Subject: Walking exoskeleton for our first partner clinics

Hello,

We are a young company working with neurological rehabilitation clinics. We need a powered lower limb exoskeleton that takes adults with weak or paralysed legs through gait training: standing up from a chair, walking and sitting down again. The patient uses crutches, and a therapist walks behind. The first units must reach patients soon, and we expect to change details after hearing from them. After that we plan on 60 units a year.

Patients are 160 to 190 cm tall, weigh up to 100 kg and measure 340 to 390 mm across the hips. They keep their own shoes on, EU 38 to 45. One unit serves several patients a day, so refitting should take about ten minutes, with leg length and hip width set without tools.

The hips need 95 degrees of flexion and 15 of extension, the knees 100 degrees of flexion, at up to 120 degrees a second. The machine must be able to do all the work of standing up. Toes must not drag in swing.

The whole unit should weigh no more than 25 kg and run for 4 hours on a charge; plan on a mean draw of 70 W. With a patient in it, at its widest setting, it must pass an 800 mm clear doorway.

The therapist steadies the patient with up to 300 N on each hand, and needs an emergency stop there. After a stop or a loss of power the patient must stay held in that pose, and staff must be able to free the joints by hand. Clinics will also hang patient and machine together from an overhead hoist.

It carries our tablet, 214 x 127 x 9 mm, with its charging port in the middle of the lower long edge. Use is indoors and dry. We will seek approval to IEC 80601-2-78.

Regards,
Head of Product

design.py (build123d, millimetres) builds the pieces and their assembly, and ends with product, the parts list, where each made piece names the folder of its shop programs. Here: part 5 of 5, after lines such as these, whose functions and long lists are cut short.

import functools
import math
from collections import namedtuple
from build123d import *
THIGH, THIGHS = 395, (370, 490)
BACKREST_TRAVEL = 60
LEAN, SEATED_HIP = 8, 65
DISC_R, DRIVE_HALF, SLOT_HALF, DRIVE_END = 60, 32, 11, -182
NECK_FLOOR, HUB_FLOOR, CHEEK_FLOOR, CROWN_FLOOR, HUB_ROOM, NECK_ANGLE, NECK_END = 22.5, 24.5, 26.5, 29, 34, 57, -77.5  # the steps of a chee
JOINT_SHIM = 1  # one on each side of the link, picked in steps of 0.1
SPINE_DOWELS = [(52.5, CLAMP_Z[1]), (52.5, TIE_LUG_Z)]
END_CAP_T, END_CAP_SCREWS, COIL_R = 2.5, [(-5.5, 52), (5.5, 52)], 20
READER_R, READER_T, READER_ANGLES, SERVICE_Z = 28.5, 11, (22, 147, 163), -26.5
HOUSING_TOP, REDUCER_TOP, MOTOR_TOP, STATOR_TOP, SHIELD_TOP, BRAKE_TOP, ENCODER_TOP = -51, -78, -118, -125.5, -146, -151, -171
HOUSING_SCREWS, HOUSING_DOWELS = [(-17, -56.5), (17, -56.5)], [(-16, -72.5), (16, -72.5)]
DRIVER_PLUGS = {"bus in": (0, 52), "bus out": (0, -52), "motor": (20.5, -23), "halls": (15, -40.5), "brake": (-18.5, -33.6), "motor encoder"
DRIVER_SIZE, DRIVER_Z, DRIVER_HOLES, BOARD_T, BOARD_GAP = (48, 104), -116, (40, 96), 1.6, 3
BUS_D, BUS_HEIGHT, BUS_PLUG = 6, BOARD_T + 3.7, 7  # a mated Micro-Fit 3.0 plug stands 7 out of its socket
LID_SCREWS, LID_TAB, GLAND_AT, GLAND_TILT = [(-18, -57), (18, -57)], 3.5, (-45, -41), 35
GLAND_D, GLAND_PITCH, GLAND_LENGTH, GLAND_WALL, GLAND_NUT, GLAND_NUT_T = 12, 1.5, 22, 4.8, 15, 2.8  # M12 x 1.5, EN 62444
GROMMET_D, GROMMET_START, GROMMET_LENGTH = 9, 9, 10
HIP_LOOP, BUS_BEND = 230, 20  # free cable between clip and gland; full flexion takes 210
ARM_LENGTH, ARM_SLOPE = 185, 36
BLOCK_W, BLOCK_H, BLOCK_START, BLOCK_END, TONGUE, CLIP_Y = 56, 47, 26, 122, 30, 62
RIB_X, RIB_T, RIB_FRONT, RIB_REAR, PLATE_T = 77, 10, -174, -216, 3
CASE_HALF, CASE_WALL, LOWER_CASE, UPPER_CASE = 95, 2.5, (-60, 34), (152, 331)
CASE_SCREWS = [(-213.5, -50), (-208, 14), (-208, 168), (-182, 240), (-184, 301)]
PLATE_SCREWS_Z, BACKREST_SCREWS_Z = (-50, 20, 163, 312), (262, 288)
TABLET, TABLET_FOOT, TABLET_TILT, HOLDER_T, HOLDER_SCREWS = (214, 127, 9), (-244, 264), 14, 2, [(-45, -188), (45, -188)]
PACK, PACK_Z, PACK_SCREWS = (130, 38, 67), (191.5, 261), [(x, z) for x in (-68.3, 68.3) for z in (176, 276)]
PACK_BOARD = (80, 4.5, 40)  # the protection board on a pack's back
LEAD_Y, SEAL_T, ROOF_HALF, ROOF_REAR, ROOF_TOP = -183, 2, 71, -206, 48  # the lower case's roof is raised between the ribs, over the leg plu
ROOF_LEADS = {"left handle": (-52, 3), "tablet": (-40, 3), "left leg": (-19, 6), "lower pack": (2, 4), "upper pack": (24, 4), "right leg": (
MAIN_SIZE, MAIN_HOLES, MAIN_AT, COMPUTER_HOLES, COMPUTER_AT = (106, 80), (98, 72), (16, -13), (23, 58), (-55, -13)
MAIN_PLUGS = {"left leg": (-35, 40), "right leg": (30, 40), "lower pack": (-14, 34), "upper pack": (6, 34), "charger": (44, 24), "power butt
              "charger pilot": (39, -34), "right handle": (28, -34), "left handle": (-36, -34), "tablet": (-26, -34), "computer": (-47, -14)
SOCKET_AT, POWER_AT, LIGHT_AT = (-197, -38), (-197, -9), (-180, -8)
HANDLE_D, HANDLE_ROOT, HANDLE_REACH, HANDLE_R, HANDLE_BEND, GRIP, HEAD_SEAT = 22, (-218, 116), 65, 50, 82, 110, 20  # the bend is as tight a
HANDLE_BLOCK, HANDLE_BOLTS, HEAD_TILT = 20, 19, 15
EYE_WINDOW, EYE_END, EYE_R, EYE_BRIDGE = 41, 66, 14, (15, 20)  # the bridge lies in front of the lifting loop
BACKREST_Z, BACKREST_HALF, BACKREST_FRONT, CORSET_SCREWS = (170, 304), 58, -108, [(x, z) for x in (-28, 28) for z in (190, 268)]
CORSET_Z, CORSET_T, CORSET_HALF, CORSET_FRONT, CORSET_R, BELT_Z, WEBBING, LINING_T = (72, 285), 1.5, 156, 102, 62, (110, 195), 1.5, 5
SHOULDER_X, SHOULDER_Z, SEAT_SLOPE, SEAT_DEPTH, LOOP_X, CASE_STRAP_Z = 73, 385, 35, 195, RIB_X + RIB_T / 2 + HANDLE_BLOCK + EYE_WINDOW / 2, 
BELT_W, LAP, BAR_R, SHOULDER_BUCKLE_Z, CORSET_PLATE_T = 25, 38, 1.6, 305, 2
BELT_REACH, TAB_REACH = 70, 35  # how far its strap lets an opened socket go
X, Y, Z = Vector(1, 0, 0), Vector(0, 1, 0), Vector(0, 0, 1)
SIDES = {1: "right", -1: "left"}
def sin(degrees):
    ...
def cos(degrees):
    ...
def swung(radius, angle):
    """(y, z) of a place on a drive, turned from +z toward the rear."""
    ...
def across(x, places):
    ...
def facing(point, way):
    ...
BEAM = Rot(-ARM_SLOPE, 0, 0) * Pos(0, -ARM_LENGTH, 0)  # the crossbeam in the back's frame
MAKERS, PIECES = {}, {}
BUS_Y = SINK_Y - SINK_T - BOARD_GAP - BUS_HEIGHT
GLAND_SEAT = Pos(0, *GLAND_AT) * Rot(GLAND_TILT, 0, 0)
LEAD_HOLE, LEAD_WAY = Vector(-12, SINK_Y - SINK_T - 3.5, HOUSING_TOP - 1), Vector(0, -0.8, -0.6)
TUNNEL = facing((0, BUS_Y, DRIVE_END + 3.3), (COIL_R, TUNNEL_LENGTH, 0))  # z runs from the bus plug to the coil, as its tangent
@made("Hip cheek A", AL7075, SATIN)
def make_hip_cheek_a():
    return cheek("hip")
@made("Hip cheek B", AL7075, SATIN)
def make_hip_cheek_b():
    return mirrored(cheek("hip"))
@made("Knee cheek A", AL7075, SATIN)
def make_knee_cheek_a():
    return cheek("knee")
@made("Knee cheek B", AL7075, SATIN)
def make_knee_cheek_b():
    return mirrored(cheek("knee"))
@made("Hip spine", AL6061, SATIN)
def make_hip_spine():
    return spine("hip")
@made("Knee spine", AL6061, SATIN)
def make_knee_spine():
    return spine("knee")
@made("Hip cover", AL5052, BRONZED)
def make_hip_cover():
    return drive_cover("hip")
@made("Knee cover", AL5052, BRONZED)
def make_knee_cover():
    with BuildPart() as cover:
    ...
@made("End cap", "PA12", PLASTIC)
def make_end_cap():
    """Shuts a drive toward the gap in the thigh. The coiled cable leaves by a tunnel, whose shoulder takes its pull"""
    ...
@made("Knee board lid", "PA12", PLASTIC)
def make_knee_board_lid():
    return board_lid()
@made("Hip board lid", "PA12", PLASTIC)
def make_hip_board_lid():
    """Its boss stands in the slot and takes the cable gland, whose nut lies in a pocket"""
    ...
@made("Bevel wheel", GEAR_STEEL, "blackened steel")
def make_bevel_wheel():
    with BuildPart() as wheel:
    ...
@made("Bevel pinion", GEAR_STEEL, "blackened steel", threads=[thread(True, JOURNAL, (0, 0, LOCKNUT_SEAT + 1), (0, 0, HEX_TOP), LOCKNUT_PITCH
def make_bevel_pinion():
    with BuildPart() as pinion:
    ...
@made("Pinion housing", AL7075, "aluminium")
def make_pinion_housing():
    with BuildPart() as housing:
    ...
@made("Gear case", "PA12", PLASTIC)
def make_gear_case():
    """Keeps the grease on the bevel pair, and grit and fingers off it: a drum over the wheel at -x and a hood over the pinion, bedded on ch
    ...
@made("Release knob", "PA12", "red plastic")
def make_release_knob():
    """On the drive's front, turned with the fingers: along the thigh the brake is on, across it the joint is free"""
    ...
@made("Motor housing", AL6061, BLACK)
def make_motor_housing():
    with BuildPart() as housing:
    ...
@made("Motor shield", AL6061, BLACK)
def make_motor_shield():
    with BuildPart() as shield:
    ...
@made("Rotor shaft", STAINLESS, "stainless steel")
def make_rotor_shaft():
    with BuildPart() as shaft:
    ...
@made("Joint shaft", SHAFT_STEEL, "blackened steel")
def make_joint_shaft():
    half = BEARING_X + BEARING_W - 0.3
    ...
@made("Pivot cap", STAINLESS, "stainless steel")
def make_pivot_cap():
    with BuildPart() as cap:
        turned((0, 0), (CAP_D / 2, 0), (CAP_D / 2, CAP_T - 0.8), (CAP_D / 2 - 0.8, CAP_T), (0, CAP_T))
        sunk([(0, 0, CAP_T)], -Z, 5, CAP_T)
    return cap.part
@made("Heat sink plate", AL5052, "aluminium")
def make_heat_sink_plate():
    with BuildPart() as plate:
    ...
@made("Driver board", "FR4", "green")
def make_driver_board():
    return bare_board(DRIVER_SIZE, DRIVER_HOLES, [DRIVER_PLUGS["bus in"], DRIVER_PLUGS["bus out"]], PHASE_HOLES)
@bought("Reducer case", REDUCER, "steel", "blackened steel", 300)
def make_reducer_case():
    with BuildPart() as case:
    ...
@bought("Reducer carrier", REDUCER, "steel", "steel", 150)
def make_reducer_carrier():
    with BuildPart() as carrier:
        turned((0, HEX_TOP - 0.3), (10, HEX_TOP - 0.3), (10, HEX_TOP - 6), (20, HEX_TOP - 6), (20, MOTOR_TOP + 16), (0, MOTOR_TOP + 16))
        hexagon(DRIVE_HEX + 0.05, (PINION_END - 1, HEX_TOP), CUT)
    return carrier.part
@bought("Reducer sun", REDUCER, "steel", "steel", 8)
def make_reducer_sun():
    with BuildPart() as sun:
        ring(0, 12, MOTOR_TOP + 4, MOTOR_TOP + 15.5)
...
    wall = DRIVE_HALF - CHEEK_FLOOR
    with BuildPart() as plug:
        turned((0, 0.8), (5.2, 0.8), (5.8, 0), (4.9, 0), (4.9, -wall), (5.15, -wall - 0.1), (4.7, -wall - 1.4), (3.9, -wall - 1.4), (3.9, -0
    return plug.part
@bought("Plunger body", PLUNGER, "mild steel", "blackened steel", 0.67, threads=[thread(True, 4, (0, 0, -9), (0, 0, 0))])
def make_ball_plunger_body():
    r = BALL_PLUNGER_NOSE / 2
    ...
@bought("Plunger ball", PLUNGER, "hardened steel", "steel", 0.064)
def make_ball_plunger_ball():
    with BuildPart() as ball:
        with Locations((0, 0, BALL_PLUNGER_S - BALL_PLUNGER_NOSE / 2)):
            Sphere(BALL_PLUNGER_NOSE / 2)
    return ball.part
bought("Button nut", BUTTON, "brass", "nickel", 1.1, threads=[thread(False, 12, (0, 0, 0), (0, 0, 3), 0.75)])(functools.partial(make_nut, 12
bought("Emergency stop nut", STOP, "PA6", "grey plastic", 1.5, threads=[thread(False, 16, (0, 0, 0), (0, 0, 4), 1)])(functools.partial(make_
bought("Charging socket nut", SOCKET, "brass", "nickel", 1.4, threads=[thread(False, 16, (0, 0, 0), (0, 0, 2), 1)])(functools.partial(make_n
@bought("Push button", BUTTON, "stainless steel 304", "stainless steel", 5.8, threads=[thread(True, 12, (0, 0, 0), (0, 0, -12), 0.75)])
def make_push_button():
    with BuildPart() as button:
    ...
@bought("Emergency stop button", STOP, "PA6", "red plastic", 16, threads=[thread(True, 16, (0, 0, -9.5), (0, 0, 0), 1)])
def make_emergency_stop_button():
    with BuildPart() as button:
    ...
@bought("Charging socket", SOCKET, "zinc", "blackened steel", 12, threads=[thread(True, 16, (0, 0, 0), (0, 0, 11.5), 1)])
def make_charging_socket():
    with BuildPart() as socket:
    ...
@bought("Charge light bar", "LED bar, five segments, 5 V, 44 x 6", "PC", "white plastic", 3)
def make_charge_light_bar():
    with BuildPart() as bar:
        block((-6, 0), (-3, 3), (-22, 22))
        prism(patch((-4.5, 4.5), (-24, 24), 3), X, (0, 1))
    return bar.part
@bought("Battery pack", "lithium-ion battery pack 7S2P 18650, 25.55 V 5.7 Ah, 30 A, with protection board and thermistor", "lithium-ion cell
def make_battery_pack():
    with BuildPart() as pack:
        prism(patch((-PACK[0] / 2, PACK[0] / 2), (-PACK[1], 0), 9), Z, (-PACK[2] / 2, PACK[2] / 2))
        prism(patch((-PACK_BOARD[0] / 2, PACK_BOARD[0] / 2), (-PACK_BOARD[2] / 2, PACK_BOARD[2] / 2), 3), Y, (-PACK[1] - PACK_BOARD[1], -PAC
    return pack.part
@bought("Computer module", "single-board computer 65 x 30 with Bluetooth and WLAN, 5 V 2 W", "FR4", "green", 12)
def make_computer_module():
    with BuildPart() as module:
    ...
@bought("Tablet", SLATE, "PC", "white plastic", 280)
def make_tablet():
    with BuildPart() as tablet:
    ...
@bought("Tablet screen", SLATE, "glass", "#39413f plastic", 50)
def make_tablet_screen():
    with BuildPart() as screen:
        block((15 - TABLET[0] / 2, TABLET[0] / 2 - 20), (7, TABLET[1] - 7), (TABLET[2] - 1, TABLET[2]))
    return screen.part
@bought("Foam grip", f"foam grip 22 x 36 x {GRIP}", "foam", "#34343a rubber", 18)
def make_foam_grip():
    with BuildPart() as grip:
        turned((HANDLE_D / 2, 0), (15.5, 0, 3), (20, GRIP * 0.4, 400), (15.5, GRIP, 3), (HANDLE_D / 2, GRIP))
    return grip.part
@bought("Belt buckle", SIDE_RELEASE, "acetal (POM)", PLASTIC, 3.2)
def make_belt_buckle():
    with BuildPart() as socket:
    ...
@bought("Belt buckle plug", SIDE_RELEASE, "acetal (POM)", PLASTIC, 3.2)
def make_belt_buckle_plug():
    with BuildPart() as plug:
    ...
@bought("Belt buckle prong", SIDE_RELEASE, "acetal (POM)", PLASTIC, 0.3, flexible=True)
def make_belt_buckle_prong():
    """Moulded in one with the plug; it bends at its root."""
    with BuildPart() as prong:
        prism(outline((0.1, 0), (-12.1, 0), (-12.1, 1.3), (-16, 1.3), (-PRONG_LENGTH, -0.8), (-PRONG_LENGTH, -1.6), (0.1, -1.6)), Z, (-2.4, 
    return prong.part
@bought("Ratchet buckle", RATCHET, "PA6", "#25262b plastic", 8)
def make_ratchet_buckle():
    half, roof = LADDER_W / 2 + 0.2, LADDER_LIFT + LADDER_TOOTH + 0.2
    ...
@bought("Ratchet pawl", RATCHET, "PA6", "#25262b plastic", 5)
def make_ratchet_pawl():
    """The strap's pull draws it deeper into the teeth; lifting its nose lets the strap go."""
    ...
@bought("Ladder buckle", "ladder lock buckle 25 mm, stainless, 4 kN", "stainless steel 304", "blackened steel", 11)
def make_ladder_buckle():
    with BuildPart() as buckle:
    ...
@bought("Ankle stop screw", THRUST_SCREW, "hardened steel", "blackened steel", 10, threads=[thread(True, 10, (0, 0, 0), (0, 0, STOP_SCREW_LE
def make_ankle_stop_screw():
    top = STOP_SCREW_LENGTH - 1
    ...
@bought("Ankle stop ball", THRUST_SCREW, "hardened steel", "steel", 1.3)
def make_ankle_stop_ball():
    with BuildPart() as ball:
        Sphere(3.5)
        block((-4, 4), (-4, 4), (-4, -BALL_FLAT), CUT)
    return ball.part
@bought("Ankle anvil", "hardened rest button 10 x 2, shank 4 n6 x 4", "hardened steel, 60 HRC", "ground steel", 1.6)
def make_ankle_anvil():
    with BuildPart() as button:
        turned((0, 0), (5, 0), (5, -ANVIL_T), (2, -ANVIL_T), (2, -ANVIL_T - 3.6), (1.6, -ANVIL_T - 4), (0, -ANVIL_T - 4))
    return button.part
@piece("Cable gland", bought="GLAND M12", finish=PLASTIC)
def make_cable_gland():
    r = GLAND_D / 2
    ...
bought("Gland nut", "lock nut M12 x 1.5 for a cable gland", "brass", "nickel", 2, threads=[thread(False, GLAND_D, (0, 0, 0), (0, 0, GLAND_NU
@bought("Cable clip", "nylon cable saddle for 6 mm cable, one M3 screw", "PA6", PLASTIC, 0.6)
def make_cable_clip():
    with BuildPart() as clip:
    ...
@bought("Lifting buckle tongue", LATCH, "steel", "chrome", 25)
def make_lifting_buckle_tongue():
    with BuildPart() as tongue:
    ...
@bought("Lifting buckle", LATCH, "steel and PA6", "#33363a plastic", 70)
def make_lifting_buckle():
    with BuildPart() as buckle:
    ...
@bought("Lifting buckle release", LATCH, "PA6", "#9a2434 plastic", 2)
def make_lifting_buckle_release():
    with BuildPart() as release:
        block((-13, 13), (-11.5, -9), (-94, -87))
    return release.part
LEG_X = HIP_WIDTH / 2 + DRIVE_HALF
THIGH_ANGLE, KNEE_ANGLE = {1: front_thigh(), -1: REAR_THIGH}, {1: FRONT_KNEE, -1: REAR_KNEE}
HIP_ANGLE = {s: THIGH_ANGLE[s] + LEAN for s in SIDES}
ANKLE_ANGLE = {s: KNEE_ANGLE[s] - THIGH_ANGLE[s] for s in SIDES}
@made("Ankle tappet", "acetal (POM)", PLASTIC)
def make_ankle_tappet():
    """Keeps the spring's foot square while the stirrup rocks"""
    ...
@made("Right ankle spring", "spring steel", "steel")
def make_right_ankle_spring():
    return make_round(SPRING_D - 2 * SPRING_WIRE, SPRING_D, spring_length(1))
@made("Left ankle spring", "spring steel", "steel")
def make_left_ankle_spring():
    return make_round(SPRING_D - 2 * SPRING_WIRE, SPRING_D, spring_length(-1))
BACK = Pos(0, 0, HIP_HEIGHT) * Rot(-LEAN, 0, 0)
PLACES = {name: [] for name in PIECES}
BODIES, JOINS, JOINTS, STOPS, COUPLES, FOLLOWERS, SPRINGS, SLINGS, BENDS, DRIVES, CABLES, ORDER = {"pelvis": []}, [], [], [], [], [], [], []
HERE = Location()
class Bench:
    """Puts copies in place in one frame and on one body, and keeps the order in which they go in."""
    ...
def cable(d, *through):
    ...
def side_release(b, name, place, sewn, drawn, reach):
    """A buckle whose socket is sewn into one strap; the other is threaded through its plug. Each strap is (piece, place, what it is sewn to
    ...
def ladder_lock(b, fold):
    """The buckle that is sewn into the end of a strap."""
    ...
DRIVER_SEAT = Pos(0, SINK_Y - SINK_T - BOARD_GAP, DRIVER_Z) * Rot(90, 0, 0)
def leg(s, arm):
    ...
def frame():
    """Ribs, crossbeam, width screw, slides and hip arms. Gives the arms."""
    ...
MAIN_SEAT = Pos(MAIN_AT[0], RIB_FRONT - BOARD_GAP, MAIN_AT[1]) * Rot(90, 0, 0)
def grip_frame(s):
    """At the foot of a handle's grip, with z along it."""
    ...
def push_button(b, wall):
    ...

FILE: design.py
def backpack():
    back, face = Bench(BACK, "pelvis", ORDER), RIB_X + RIB_T / 2
    back.put("Charging socket", -X, facing((face - 3, *SOCKET_AT), X), 30)
    back.fasten("Charging socket nut", X, [(face, *SOCKET_AT)])
    boards = back.aside()
    boards.put("Board plate", Y)
    boards.fasten("Board spacer", -Y, [(x, RIB_FRONT, z) for x, z in MAIN_POSTS + COMPUTER_POSTS])
    boards.put("Main board", -Y, MAIN_SEAT)
    boards.put("Computer module", -Y, Pos(COMPUTER_AT[0] - MAIN_AT[0], 0, 0) * MAIN_SEAT)
    for name, posts in (("Cap screw M3", MAIN_POSTS), ("Computer screw", COMPUTER_POSTS)):
        boards.fasten(name, -Y, [(x, RIB_FRONT - BOARD_GAP - BOARD_T, z) for x, z in posts])
    back.bring("boards", boards, Y, 20)
    packs = back.aside()
    packs.put("Battery plate", Y)
    packs.several("Battery pack", -Y, [Pos(0, RIB_FRONT, z) for z in PACK_Z])
    packs.put("Battery holder", -Y)
    packs.fasten("Battery screw", -Y, [(x, RIB_FRONT - PACK[1] + 1, z) for x, z in PACK_SCREWS])
    back.bring("batteries", packs, Y, 60)
    back.fasten("Countersunk screw M4", Y, [(s * RIB_X, CASE_FRONT, z) for s in SIDES for z in PLATE_SCREWS_Z])

    tubes = {}
    for s in SIDES:
        root = back.at(Pos(s * face, *HANDLE_ROOT))
        socket = root.put("Handle socket", s * X, Rot(0, 90 - 90 * s, 0))
        root.fasten("Socket screw", s * X, [(s * HANDLE_BLOCK, 0, z * HANDLE_BOLTS) for z in SIDES])
        tube = tubes[s] = root.put("Handle tube", s * X, Rot(0, 0, 90 - 90 * s), EYE_END + 5, glue=socket)  # bonded with epoxy, and pinned by the screw
        root.fasten("Handle screw", -Y, [(s * HANDLE_BLOCK / 2, -EYE_R, 0)])
        grip = back.at(grip_frame(s))
        grip.put("Foam grip", Z, travel=150, glue=tube)
        head = grip.aside(Pos(0, 0, GRIP))
        shell = head.put(SIDES[s].capitalize() + " handle head", Z, Rot(0, 0, 90 - 90 * s))
        if s > 0:
            head.put("Emergency stop nut", -Y, facing((2.5 - HEAD_HALF, *STOP_AT), X))
            head.put("Emergency stop button", -X, facing((-HEAD_HALF, *STOP_AT), -X))
            plate = head.aside(HEAD_FACE * Pos(0, 2, 0))
            plate.put("Button plate", Z)
            push_button(plate.at(Pos(0, 0, 2)), 2)
            front = head.at(HEAD_FACE * Pos(0, 2, 0))
            front.fasten("Strap insert", Z, [(0, y * HEAD_SCREW, 0) for y in SIDES], press=shell)
            front.bring("button plate", plate, Z, 30)
            front.fasten("Strap screw", Z, [(0, y * HEAD_SCREW, 2) for y in SIDES])
        else:
            push_button(head.at(Pos(0, 0, LEFT_HEAD)), 2)
        grip.bring(SIDES[s] + " handle head", head, Z, 30)
        grip.fasten("Strap screw", s * X, [(s * COLLAR_SEAT, 0, GRIP + HEAD_SEAT / 2)])

    cover = back.aside()
    panel = cover.put("Rear panel", Y)
    lower, upper = (cover.put(name, Y, glue=panel) for name in ("Lower case", "Upper case"))
    cover.put("Charge light bar", X, Pos(CASE_HALF, *LIGHT_AT), glue=lower)
    cover.put("Cable seal", Z, Pos(0, 0, ROOF_TOP), 10, glue=lower)
    push_button(cover.at(facing((CASE_HALF, *POWER_AT), X)), CASE_WALL)
    cover.fasten("Strap insert", Z, [(x, y, UPPER_CASE[1]) for x, y in HOLDER_SCREWS], press=upper)
    back.bring("back cover", cover, -Y, 80)
    for s in SIDES:
        back.fasten("Case screw", s * X, across(s * CASE_HALF, CASE_SCREWS))
        loop = back.at(Pos(s * LOOP_X, *HANDLE_ROOT) * Rot(LOOP_SWING, 0, 0))
        tongue = loop.step([loop.copy(name, Pos(0, 0, -LOOP_DROP)) for name in ("Lifting buckle tongue", "Lifting buckle", "Lifting buckle release")], -Z, 20)[0]
        band = loop.put("Lifting loop", None, rests=tubes[s])  # sewn shut through the socket's eye and round the buckle's bar
        JOINS.append([tongue, band, "rests"])
    holder = back.put("Tablet holder", Z)
    back.fasten("Strap screw", Z, [(x, y, UPPER_CASE[1] + HOLDER_T) for x, y in HOLDER_SCREWS])
    tablet = back.at(TABLET_SEAT)
    JOINS.append([tablet.step([tablet.copy("Tablet"), tablet.copy("Tablet screen")], Z)[0], holder, "glue"])  # it stands in two hooks against hook-and-loop tape, and lifts out
    back_cables(back)


def harness(hips):
    back = Bench(BACK, "pelvis", ORDER)
    b = back.at(body="backrest")
    sheet = b.aside()
    rest = sheet.put("Backrest", Y)
    sheet.fasten("Clinch nut", -Y, [(x, BACKREST_FRONT - PLATE_T, z) for x, z in CORSET_SCREWS], press=rest)
    b.bring("backrest", sheet, Y)
    seats = [(s * RIB_X, CASE_FRONT + PLATE_T, z) for s in SIDES for z in BACKREST_SCREWS_Z]
    washers = back.fasten("Washer M6", Y, seats)
    back.fasten("Clamp screw", Y, [(x, y + 1.6, z) for x, y, z in seats])
    back.joint("back height", "slide", "backrest", Z, (0, CASE_FRONT, BACKREST_SCREWS_Z[0]), range=[0, BACKREST_TRAVEL], holds_by=[washers[0], rest])
    corset = b.put("Corset", Y)
    b.put("Corset plate", Y, travel=20)
    b.fasten("Foot strap screw", Y, [(x, BACKREST_FRONT + CORSET_T + CORSET_PLATE_T, z) for x, z in CORSET_SCREWS])
    lining = b.put("Corset lining", None, glue=corset)
    b.put("Body pad", Y, Pos(0, BACKREST_FRONT + CORSET_T + LINING_T, 195) * Rot(-90, 0, 0), 20, glue=lining)
    b.put("Body pad", -Y, Pos(0, CORSET_FRONT - CORSET_T - LINING_T, 180) * Rot(90, 0, 0), 20, glue=lining)
    for z, name in zip(BELT_Z, ("waist buckle", "chest buckle")):
        side_release(b.at(Pos(0, 0, z)), name, Plane((BELT_JOINT, CORSET_FRONT, 0), X, Y).location, ("Socket belt", Rot(0, 180, 0), corset), ("Corset belt", HERE, corset), BELT_REACH)
    level = {s: Pos(0, 0, CASE_STRAP_Z) * Rot(0, 90 - 90 * s, 0) for s in SIDES}
    buckles = {s: ladder_lock(back.at(level[s]), CASE_STRAP) for s in SIDES}
    girth = back.put("Case strap", None, level[1])
    for s, side in SIDES.items():
        brace = b.at(Pos(s * SHOULDER_X, 0, 0))
        padded = brace.put("Shoulder strap", Z, sew=corset)
        side_release(brace, side + " shoulder buckle", Plane((0, CORSET_FRONT, SHOULDER_BUCKLE_Z), -Z, Y).location, ("Shoulder tab", HERE, padded), ("Chest strap", HERE, corset), TAB_REACH)
        stay = b.put("Corset stay", None, level[s], sew=corset)
        JOINS.append([girth, buckles[s], "tie"])
        SLINGS.append([stay, b.body, back.body])

    seat = back.at(Rot(SEAT_SLOPE, 0, 0), hips[1].body)
    cushion = seat.put("Seat pad", -Y, Pos(0, WEBBING - SEAT_DEPTH, 0) * Rot(-90, 0, 0), 10)
    for s, hip in hips.items():
        sloped, flip = hip.at(Rot(SEAT_SLOPE, 0, 0)), Rot(0, 90 + 90 * s, 0)
        cap = sloped.at(Pos(s * CAP_FACE, 0, 0) * Rot(0, s * 90, 0))
        cap.put("Shim ring", Z)
        plate = cap.put("Seat plate", Z, Pos(0, 0, JOINT_SHIM))
        cap.put("Seat anchor", Z, travel=10)
        cap.fasten("Seat anchor screw", Z, [(0, 0, ANCHOR_T)])
        buckle = ladder_lock(seat.at(flip, hip.body), SEAT_STRAP)
        strap = sloped.put("Seat strap", None, Pos(s * (SEAT_FACE - SEAT_HALF), 0, 0) * flip, tie=plate)
        cap.put("Seat tab", Z, Pos(0, 0, ANCHOR_T), sew=strap)
        tail = seat.put(SIDES[s].capitalize() + " strap tail", None, sew=cushion)
        JOINS.extend([end, buckle, "tie"] for end in (strap, tail))
        if hip.body != seat.body:
            SLINGS.append([tail, seat.body, hip.body])


# ================================================================ Cables
def drive_leads(b, w):
    board = b.at(DRIVER_SEAT)
    plug = lambda name, way: board.via((*DRIVER_PLUGS[name], BOARD_T + 3), way)
    for name, d, z in (("motor", 2.2, SHIELD_TOP + 4.8), ("halls", 1.2, SHIELD_TOP + 2.6)):
        cable(d, b.via((22, 1.5, z), X), b.via((29.2, -7, z), -Y), b.via((28.6, -32, z), -Y), plug(name, (-1, 0, -0.2)))
    z = BRAKE_TOP - 8
    cable(1.6, b.via((-24, -10, z), (-1, -1, 0)), b.via((-28, -31, z + 6), (0, -1, 0.3)), plug("brake", (1, 0.3, -0.2)))
    z = ENCODER_TOP - 2.2
    cable(2, b.via((-6, -11.6, z), (-0.5, -1, 0)), b.via((-12.5, -33, z), -Y), b.via((-12.5, -41, z + 8), Z), plug("motor encoder", (0, 1, -0.3)))
    crossing = [b.via((2, -23, -39), (-1, -0.1, -0.3))] if w < 0 else []
    cable(2, b.via((-w * 16, *swung(READER_R + 4.5, 145)), (0, -0.6, -0.8)), *crossing, b.via(LEAD_HOLE - LEAD_WAY * 7, LEAD_WAY), b.via(LEAD_HOLE, LEAD_WAY), b.via((-14, -42, -65), -Z), plug("joint encoder", (0, -1, -0.3)))


def hip_loop(flexion):
    """(place, heading) in the back's y and z along the free cable: it turns down from the clip, hangs in a bight, and turns into the gland."""
    left = lambda heading: Vector(-sin(heading), cos(heading))
    leaving, arriving = -ARM_SLOPE, flexion + GLAND_TILT - 90
    clip, gland = BEAM * Pos(0, CLIP_Y + 4, -BLOCK_H / 2 - 6), Rot(flexion, 0, 0) * GLAND_SEAT * Pos(0, 0, GLAND_LENGTH)
    first, last = (Vector(end.position.Y, end.position.Z) - left(heading) * BUS_BEND for end, heading in ((clip, leaving), (gland, arriving)))
    chord = math.degrees(math.atan2(last.Y - first.Y, last.X - first.X))
    radius = lambda turn: (last - first).length / 2 / sin(turn) - BUS_BEND
    turn = next(a for a in range(90, 180) if math.radians(2 * a * (radius(a) + BUS_BEND) + (leaving - arriving) * BUS_BEND) >= HIP_LOOP)
    centre = first + left(chord - turn) * (BUS_BEND + radius(turn))
    bight = [(centre - left(heading) * radius(turn), heading) for heading in (chord + turn * k / 2 for k in range(-2, 3))]
    bends = [(about + left(heading) * BUS_BEND, heading) for about, heading in ((first, (leaving + chord - turn) / 2), (last, (arriving + chord + turn) / 2))]
    return [bends[0], *bight, bends[1]]


def leg_cables(s, hip_drive, knee_drive):
    """The bus: from the main board under the hip arm to the gland in the hip's slot, and coiled from there to the knee."""
    back = Bench(BACK, "pelvis", ORDER)
    arm = back.at(BEAM * Pos(s * (LEG_X - 8), CLIP_Y, -BLOCK_H / 2 - 6), SIDES[s] + " slide")
    x, y = MAIN_PLUGS[SIDES[s] + " leg"]
    loop = [(hip_drive if k > 3 else arm, (s * (LEG_X - 7 + k), at.X, at.Y), (0, cos(heading), sin(heading))) for k, (at, heading) in enumerate(hip_loop(HIP_ANGLE[s]))]
    cable(BUS_D, back.at(MAIN_SEAT).via((x, y + BUS_PLUG, BUS_HEIGHT), Y), back.via((ROOF_LEADS[SIDES[s] + " leg"][0], LEAD_Y, ROOF_TOP + SEAL_T), Z), back.via((s * RIB_X, -196, 68), s * X), back.via((s * 135, -170, 22), (s, 0.3, 0)),
          back.via((s * 178, -168, 66), (s * 0.5, 0, 1)), arm.via((0, -8, 0), Y), arm.via((0, 4, 0), Y), *[back.at(body=on.body).via(at, way) for on, at, way in loop],
          *[hip_drive.at(GLAND_SEAT).via((0, 0, z), -Z) for z in (GLAND_LENGTH, -6)], hip_drive.via((0, BUS_Y + 1, DRIVER_Z + DRIVER_SIZE[1] / 2 + BUS_PLUG), -Z))
    end, gap, quarters = DRIVER_Z - DRIVER_SIZE[1] / 2 - BUS_PLUG, THIGH + 2 * DRIVE_END, 6
    coil = []
    for k in range(quarters + 1):
        on = hip_drive.at(body=(hip_drive if k <= quarters / 2 else knee_drive).body)
        coil.append(on.via((COIL_R * cos(90 * k), COIL_R * sin(90 * k), DRIVE_END - 6 - (gap - 12) * k / quarters), (-sin(90 * k), cos(90 * k), -0.1)))
    tail = lambda b, way: [b.via((0, BUS_Y, end), (Plane(TUNNEL).z_dir - Z) * way), *[b.at(TUNNEL).via((0, 0, z), Z * way) for z in (GROMMET_START, GROMMET_START + GROMMET_LENGTH + 2)]][::way]
    cable(BUS_D, *tail(hip_drive, 1), *coil, *tail(knee_drive, -1))


def back_cables(back):
    board = back.at(MAIN_SEAT)
    plug = lambda name: board.via((*MAIN_PLUGS[name], BOARD_T + 4), -Z)
    roof = lambda name, y=0: [back.via((ROOF_LEADS[name][0], LEAD_Y + y, ROOF_TOP + z), -Z) for z in (SEAL_T + 2, -CASE_WALL)]
    behind, between = RIB_FRONT - PACK[1] - 2.5, (ROOF_TOP + UPPER_CASE[0]) / 2
    for name, x, start in (("lower pack", 2, back.via((2, behind, PACK_Z[0] - PACK_BOARD[2] / 2), -Z)), ("upper pack", 45, back.via((PACK_BOARD[0] / 2, behind, PACK_Z[1] - 10), (0.4, 0, -1)))):
        cable(4, start, back.via((x, behind, UPPER_CASE[0] - 4), -Z), back.via((x / 2, behind, between), -Z), *roof(name), plug(name))
    cable(3, back.via((RIB_X - 10, *SOCKET_AT), -X), back.via((52, -212, -22), Z), plug("charger"))
    cable(1.6, back.via((RIB_X - 10, SOCKET_AT[0], SOCKET_AT[1] - 2.7), -X), plug("charger pilot"))
    cable(1.2, back.via((COMPUTER_AT[0] + 11.5, RIB_FRONT - BOARD_GAP - 8, COMPUTER_AT[1] - 14), -Y), plug("computer"))
    for s in SIDES:
        cable(1.2, back.at(facing((CASE_HALF, *POWER_AT), X)).via((s * 2.5, 0, -23), -Z), plug("power button"))
        cable(1.2, back.via((CASE_HALF - 6, LIGHT_AT[0], s - 16.5), (-1, -1, 0)), back.via((RIB_X, -193, s - 17), -X), plug("light bar"))  # three cores in each
    cable(3, back.at(TABLET_SEAT).via((0, 0, TABLET[2] / 2), -Y), back.at(TABLET_SEAT).via((12, -11, 0), X), back.at(TABLET_SEAT).via((22, 8, -5), Y), back.via((0, -222, 308), Y), back.via((-48, -216.5, 286), -Z),
          back.via((-48, -217.5, UPPER_CASE[0] - 6), -Z), back.via((-40, -217.5, between), -Z), *roof("tablet"), back.via((-30, -206, 0), -Z), plug("tablet"))
    for s, side in SIDES.items():
        head, bend = back.at(grip_frame(s) * Pos(0, 0, GRIP)), back.at(Pos(s * (RIB_X + RIB_T / 2 + HANDLE_REACH), HANDLE_ROOT[0], HANDLE_ROOT[1] + HANDLE_R))
        ends = [head.via((HEAD_HALF - 8, STOP_AT[0], STOP_AT[1] - 4), (-0.3, -0.5, -1)), head.at(HEAD_FACE).via((0, 2, -21), (0, -1, -1))] if s > 0 else [head.via((0, 0, LEFT_HEAD - 23), -Z)]
        for k, first in enumerate(ends):
            y = 3.2 * (len(ends) / 2 - 0.5 - k)
            cable(3, first, head.via((0, y, 12), -Z), *[bend.at(Rot(0, -s * angle, 0)).via((0, y, -HANDLE_R), -s * X) for angle in (HANDLE_BEND, HANDLE_BEND / 2, 0)],
                  *[back.via((s * x, HANDLE_LEADS[0] + y, HANDLE_LEADS[1]), -s * X) for x in (RIB_X + HANDLE_BLOCK, RIB_X - RIB_T / 2)], back.via((s * 52, -208 + y, between), -Z), *roof(side + " handle", y),
                  back.via((s * 48, -206 + y, -10), -Z), plug(side + " handle"))


def dowel_holes():
    """The holes that set the bevel gears' mesh and the bearings in line."""
    holes = {"Pinion housing": [at for s in SIDES for at in across(s * (NECK_FLOOR - 2), HOUSING_DOWELS)]}
    for joint in ("Hip", "Knee"):
        holes[joint + " spine"] = across(0, SPINE_DOWELS)
        for s, letter in zip(SIDES, "AB"):
            holes[f"{joint} cheek {letter}"] = across(s * (SLOT_HALF + 2), SPINE_DOWELS) + across(s * (NECK_FLOOR + 2), HOUSING_DOWELS)
    return holes

def copies(name):
    return [place * MAKERS[name]() for place in PLACES[name]]


def stance(seconds, right, left):
    move = {}
    for s, angles in ((1, right), (-1, left)):
        for joint, angle, drawn in zip(("hip", "knee", "ankle"), angles, (HIP_ANGLE, KNEE_ANGLE, ANKLE_ANGLE)):
            move[f"{SIDES[s]} {joint}"] = round(angle - drawn[s], 2)
    return {"move": move, "seconds": seconds}


if __name__ == "__main__":
    arms = frame()
    backpack()
    harness({s: leg(s, arms[s]) for s in SIDES})
    assembly = Compound(children=[
        *copies("Hip cheek A"),  # Hip cheek A
        *copies("Hip cheek B"),  # Hip cheek B
        *copies("Knee cheek A"),  # Knee cheek A
        *copies("Knee cheek B"),  # Knee cheek B
        *copies("Hip spine"),  # Hip spine
        *copies("Knee spine"),  # Knee spine
        *copies("Hip cover"),  # Hip cover
        *copies("Knee cover"),  # Knee cover
        *copies("End cap"),  # End cap
        *copies("Knee board lid"),  # Knee board lid
        *copies("Hip board lid"),  # Hip board lid
        *copies("Bevel wheel"),  # Bevel wheel
        *copies("Bevel pinion"),  # Bevel pinion
        *copies("Pinion housing"),  # Pinion housing
        *copies("Gear case"),  # Gear case
        *copies("Hub seal"),  # Hub seal
        *copies("Blanking plug"),  # Blanking plug
        *copies("Release knob"),  # Release knob
        *copies("Motor housing"),  # Motor housing
        *copies("Motor shield"),  # Motor shield
        *copies("Rotor shaft"),  # Rotor shaft
        *copies("Joint shaft"),  # Joint shaft
        *copies("Pivot cap"),  # Pivot cap
        *copies("Heat sink plate"),  # Heat sink plate
        *copies("Driver board"),  # Driver board
        *copies("Reducer case"),  # Reducer case
        *copies("Reducer carrier"),  # Reducer carrier
        *copies("Reducer sun"),  # Reducer sun
        *copies("Motor stator"),  # Motor stator
        *copies("Motor windings"),  # Motor windings
        *copies("Motor rotor"),  # Motor rotor
        *copies("Brake body"),  # Brake body
        *copies("Brake disc"),  # Brake disc
        *copies("Brake release"),  # Brake release
        *copies("Motor encoder"),  # Motor encoder
        *copies("Motor encoder disc"),  # Motor encoder disc
        *copies("Joint encoder ring"),  # Joint encoder ring
        *copies("Joint encoder reader"),  # Joint encoder reader
        *copies("Thermal pad"),  # Thermal pad
        *copies("Crossbeam"),  # Crossbeam
        *copies("Crossbeam cap"),  # Crossbeam cap
        *copies("Right slide"),  # Right slide
        *copies("Left slide"),  # Left slide
        *copies("Hip arm"),  # Hip arm
        *copies("Right hip link"),  # Right hip link
        *copies("Left hip link"),  # Left hip link
        *copies("Width screw"),  # Width screw
        *copies("Right width nut"),  # Right width nut
        *copies("Left width nut"),  # Left width nut
        *copies("Screw bearing"),  # Screw bearing
        *copies("Crank bar"),  # Crank bar
        *copies("Crank stem"),  # Crank stem
        *copies("Crank disc"),  # Crank disc
        *copies("Crank handle"),  # Crank handle
        *copies("Back rib"),  # Back rib
        *copies("Battery plate"),  # Battery plate
        *copies("Board plate"),  # Board plate
        *copies("Lower case"),  # Lower case
        *copies("Cable seal"),  # Cable seal
        *copies("Upper case"),  # Upper case
        *copies("Rear panel"),  # Rear panel
        *copies("Battery holder"),  # Battery holder
        *copies("Main board"),  # Main board
        *copies("Tablet holder"),  # Tablet holder
        *copies("Handle tube"),  # Handle tube
        *copies("Handle socket"),  # Handle socket
        *copies("Right handle head"),  # Right handle head
        *copies("Button plate"),  # Button plate
        *copies("Left handle head"),  # Left handle head
        *copies("Backrest"),  # Backrest
        *copies("Corset"),  # Corset
        *copies("Corset lining"),  # Corset lining
        *copies("Corset plate"),  # Corset plate
        *copies("Corset belt"),  # Corset belt
        *copies("Shoulder strap"),  # Shoulder strap
        *copies("Socket belt"),  # Socket belt
        *copies("Shoulder tab"),  # Shoulder tab
        *copies("Chest strap"),  # Chest strap
        *copies("Corset stay"),  # Corset stay
        *copies("Body pad"),  # Body pad
        *copies("Seat strap"),  # Seat strap
        *copies("Seat pad"),  # Seat pad
        *copies("Left strap tail"),  # Left strap tail
        *copies("Right strap tail"),  # Right strap tail
        *copies("Lifting loop"),  # Lifting loop
        *copies("Seat tab"),  # Seat tab
        *copies("Seat plate"),  # Seat plate
        *copies("Seat anchor"),  # Seat anchor
        *copies("Case strap"),  # Case strap
        *copies("Thigh rail"),  # Thigh rail
        *copies("Thigh bracket"),  # Thigh bracket
        *copies("Thigh clamp"),  # Thigh clamp
        *copies("Thigh lock"),  # Thigh lock
        *copies("Knee link"),  # Knee link
        *copies("Shank channel"),  # Shank channel
        *copies("Shank bar"),  # Shank bar
        *copies("Shank clamp"),  # Shank clamp
        *copies("Shank bracket"),  # Shank bracket
        *copies("Thigh wing"),  # Thigh wing
        *copies("Shank wing"),  # Shank wing
        *copies("Thigh cuff"),  # Thigh cuff
        *copies("Shank cuff"),  # Shank cuff
        *copies("Thigh pad"),  # Thigh pad
        *copies("Shank pad"),  # Shank pad
        *copies("Thigh strap"),  # Thigh strap
        *copies("Shank strap"),  # Shank strap
        *copies("Thigh strap pad"),  # Thigh strap pad
        *copies("Shank strap pad"),  # Shank strap pad
        *copies("Cam lever"),  # Cam lever
        *copies("Cam pin"),  # Cam pin
        *copies("Ankle stirrup"),  # Ankle stirrup
        *copies("Foot bracket"),  # Foot bracket
        *copies("Heel lug"),  # Heel lug
        *copies("Toe lug"),  # Toe lug
        *copies("Right sole plate"),  # Right sole plate
        *copies("Left sole plate"),  # Left sole plate
        *copies("Foot tread"),  # Foot tread
        *copies("Heel strap"),  # Heel strap
        *copies("Instep strap"),  # Instep strap
        *copies("Instep pad"),  # Instep pad
        *copies("Toe strap"),  # Toe strap
        *copies("Toe pad"),  # Toe pad
        *copies("Cover screw"),  # Cover screw
        *copies("Button head screw M3"),  # Button head screw M3
        *copies("Cap screw M3"),  # Cap screw M3
        *copies("Computer screw"),  # Computer screw
        *copies("Brake screw"),  # Brake screw
        *copies("Battery screw"),  # Battery screw
        *copies("Countersunk screw M3"),  # Countersunk screw M3
        *copies("Reader screw"),  # Reader screw
        *copies("Countersunk screw M4"),  # Countersunk screw M4
        *copies("Fork screw"),  # Fork screw
        *copies("Housing screw"),  # Housing screw
        *copies("Countersunk screw M5"),  # Countersunk screw M5
        *copies("Spine screw"),  # Spine screw
        *copies("Handle screw"),  # Handle screw
        *copies("Strap screw"),  # Strap screw
        *copies("Foot strap screw"),  # Foot strap screw
        *copies("Shank screw"),  # Shank screw
        *copies("Case screw"),  # Case screw
        *copies("Tie screw"),  # Tie screw
        *copies("Wheel screw"),  # Wheel screw
        *copies("Socket screw"),  # Socket screw
        *copies("Arm screw"),  # Arm screw
        *copies("Seat anchor screw"),  # Seat anchor screw
        *copies("Cuff screw"),  # Cuff screw
        *copies("Rail screw"),  # Rail screw
        *copies("Clamp screw"),  # Clamp screw
        *copies("Beam screw"),  # Beam screw
        *copies("Tilt bolt"),  # Tilt bolt
        *copies("Set screw"),  # Set screw
        *copies("Crank set screw"),  # Crank set screw
        *copies("Thigh stud"),  # Thigh stud
        *copies("Shank stud"),  # Shank stud
        *copies("Dowel"),  # Dowel
        *copies("Spine dowel"),  # Spine dowel
        *copies("Stop pin"),  # Stop pin
        *copies("Eversion pin"),  # Eversion pin
        *copies("Ankle pin"),  # Ankle pin
        *copies("Guide pin"),  # Guide pin
        *copies("Tilt pin"),  # Tilt pin
        *copies("Crank pin"),  # Crank pin
        *copies("Wing pin"),  # Wing pin
        *copies("Washer M6"),  # Washer M6
        *copies("Washer M8"),  # Washer M8
        *copies("Thigh ladder"),  # Thigh ladder
        *copies("Shank ladder"),  # Shank ladder
        *copies("Instep ladder"),  # Instep ladder
        *copies("Toe ladder"),  # Toe ladder
        *copies("Short stud"),  # Short stud
        *copies("Thigh cuff stud"),  # Thigh cuff stud
        *copies("Boss nut"),  # Boss nut
        *copies("Strap nut"),  # Strap nut
        *copies("Strap eyelet"),  # Strap eyelet
        *copies("Eyelet screw"),  # Eyelet screw
        *copies("Strap insert"),  # Strap insert
        *copies("Cover insert"),  # Cover insert
        *copies("Wave washer"),  # Wave washer
        *copies("Motor bearing inner"),  # Motor bearing inner
        *copies("Motor bearing outer"),  # Motor bearing outer
        *copies("Bearing inner"),  # Bearing inner
        *copies("Bearing outer"),  # Bearing outer
        *copies("Shim ring"),  # Shim ring
        *copies("Preload shim"),  # Preload shim
        *copies("Mesh shim"),  # Mesh shim
        *copies("Stop buffer"),  # Stop buffer
        *copies("Board spacer"),  # Board spacer
        *copies("Cam washer"),  # Cam washer
        *copies("Strap washer"),  # Strap washer
        *copies("Ankle bush"),  # Ankle bush
        *copies("Pinion bearing outer"),  # Pinion bearing outer
        *copies("Pinion bearing inner"),  # Pinion bearing inner
        *copies("Pinion nut"),  # Pinion nut
        *copies("Cuff nut"),  # Cuff nut
        *copies("Clinch nut"),  # Clinch nut
        *copies("Service plug"),  # Service plug
        *copies("Plunger body"),  # Plunger body
        *copies("Plunger ball"),  # Plunger ball
        *copies("Button nut"),  # Button nut
        *copies("Emergency stop nut"),  # Emergency stop nut
        *copies("Charging socket nut"),  # Charging socket nut
        *copies("Push button"),  # Push button
        *copies("Emergency stop button"),  # Emergency stop button
        *copies("Charging socket"),  # Charging socket
        *copies("Charge light bar"),  # Charge light bar
        *copies("Battery pack"),  # Battery pack
        *copies("Computer module"),  # Computer module
        *copies("Tablet"),  # Tablet
        *copies("Tablet screen"),  # Tablet screen
        *copies("Foam grip"),  # Foam grip
        *copies("Belt buckle"),  # Belt buckle
        *copies("Belt buckle plug"),  # Belt buckle plug
        *copies("Belt buckle prong"),  # Belt buckle prong
        *copies("Ratchet buckle"),  # Ratchet buckle
        *copies("Ratchet pawl"),  # Ratchet pawl
        *copies("Ladder buckle"),  # Ladder buckle
        *copies("Ankle stop screw"),  # Ankle stop screw
        *copies("Ankle stop ball"),  # Ankle stop ball
        *copies("Ankle anvil"),  # Ankle anvil
        *copies("Cable clip"),  # Cable clip
        *copies("Cable gland"),  # Cable gland
        *copies("Gland nut"),  # Gland nut
        *copies("Cable grommet"),  # Cable grommet
        *copies("Lifting buckle tongue"),  # Lifting buckle tongue
        *copies("Lifting buckle"),  # Lifting buckle
        *copies("Lifting buckle release"),  # Lifting buckle release
        *copies("Ankle tappet"),  # Ankle tappet
        *copies("Right ankle spring"),  # Right ankle spring
        *copies("Left ankle spring"),  # Left ankle spring
    ])
    ahead, behind = ((HIP_ANGLE[s], KNEE_ANGLE[s], ANKLE_ANGLE[s]) for s in SIDES)
    lifting, loaded, swinging, upright = (12, 48, 8), (18, 10, 0), (52, 72, 5), (LEAN, 2, 2)
    product = {
        "name": "Lower limb rehabilitation exoskeleton",
        "yearly": 60,
        "pieces": PIECES,
        "bodies": BODIES,
        "joins": JOINS,
        "joints": JOINTS,
        "stops": STOPS,
        "couples": COUPLES,
        "followers": FOLLOWERS,
        "springs": SPRINGS,
        "slings": SLINGS,
        "bends": BENDS,
        "drives": DRIVES,
        "balances": True,  # it walks, but the wearer keeps the balance, on crutches; unworn it sits on a chair
        # Rails: 25.55 V from two matched packs (30 A each, fused 15 A) or 29.4 V 7 A from the charger (fused 10 A); from it, on the main board, the switched motor rail
        #   (6 A a leg walking; the drivers limit a leg to 15 A, at which it is fused), the switched brake rail (1 A, fused 2 A), the logic supply (25.55 V 1 A, fused 2 A),
        #   5 V 1 A for the computer, 5 V 1 A for the tablet, and 3.3 V 0.3 A; on each driver board 12 V 0.6 A, 5 V 0.2 A and 3.3 V 0.1 A.
        # Each leg: one bus cable (motor rail, brake rail, logic supply, ground, CAN) to the hip's driver board, and a coiled one from there to the knee's.
        # Each drive: motor (8.4 A, 23 A peak in its phases) on its board's three half bridges by the flat motor lead; Hall sensors, motor encoder and joint encoder on
        #   their own sockets and leads; brake (0.25 A) on the board's brake switch, fed by the brake rail.
        # Emergency stop: by the right handle's cable, each of its two contacts holds one of two switches in series on; with either open or earthed, the motors are dead
        #   and all brakes hold. The controller reads both contacts and tries each switch at every start.
        # Precharge: the controller closes the first switch, fills the motor rail's 1,870 uF through 120 ohms (0.25 A at most), and closes the second only once the rail is within 1 V of the packs.
        # Without current, each brake is freed by the red knob on its drive's front.
        # Charging socket: dead until the charger's plug bridges its two pilot contacts, which also cuts the drives.
        # Start button (right handle's cable), stop button (left handle's cable), power button and light bar: the main board's controller.
        "cables": CABLES,
        "order": ORDER,
        "show": [stance(0.9, loaded, lifting), stance(0.9, upright, swinging), stance(1.1, behind, ahead), stance(0.9, lifting, loaded), stance(0.9, swinging, upright), stance(1.1, ahead, behind)],
        "carries": [{"on": ["Right sole plate-1", "Left sole plate-1"], "newtons": 1000}],
        "tolerances": {name: {"features": [{"at": list(at), "position": 0.02} for at in holes]} for name, holes in dowel_holes().items()},
        "spec": {"grams": 25000, "volts": 25.55, "watts": 70, "run_hours": 4,
                 "loads": [{"on": "Foam grip-1", "newtons": 300, "way": [0, -1, 0]},  # a therapist's pull
                           {"on": "Thigh cuff-1", "newtons": 650, "way": [0, 1, 0]},  # the drives' peak torque, over each cuff's distance from its joint
                           {"on": "Shank cuff-1", "newtons": 990, "way": [0, 1, 0]},
                           *[{"on": name + " cuff-1", "newtons": 300, "way": [0, -1, 0]} for name in ("Thigh", "Shank")],  # a leg's push
                           {"on": "Seat plate-1", "newtons": 870, "way": [0, -cos(SEAT_SLOPE - LEAN), -sin(SEAT_SLOPE - LEAN)]},  # the wearer sags into the sling
                           {"on": "Handle tube-1", "newtons": 1250, "way": [0, 0, 1], "at": list((BACK * Pos(LOOP_X, *HANDLE_ROOT)).position)},  # wearer and robot on one lifting loop
                           {"on": "Handle socket-1", "newtons": 625, "way": [1, 0, 0], "at": list((BACK * Pos(LOOP_X + EYE_WINDOW / 2, *HANDLE_ROOT) * Pos(0, 0, -EYE_R + 1)).position)}]},  # its share along the tube, with the hoist 30 degrees outboard
    }
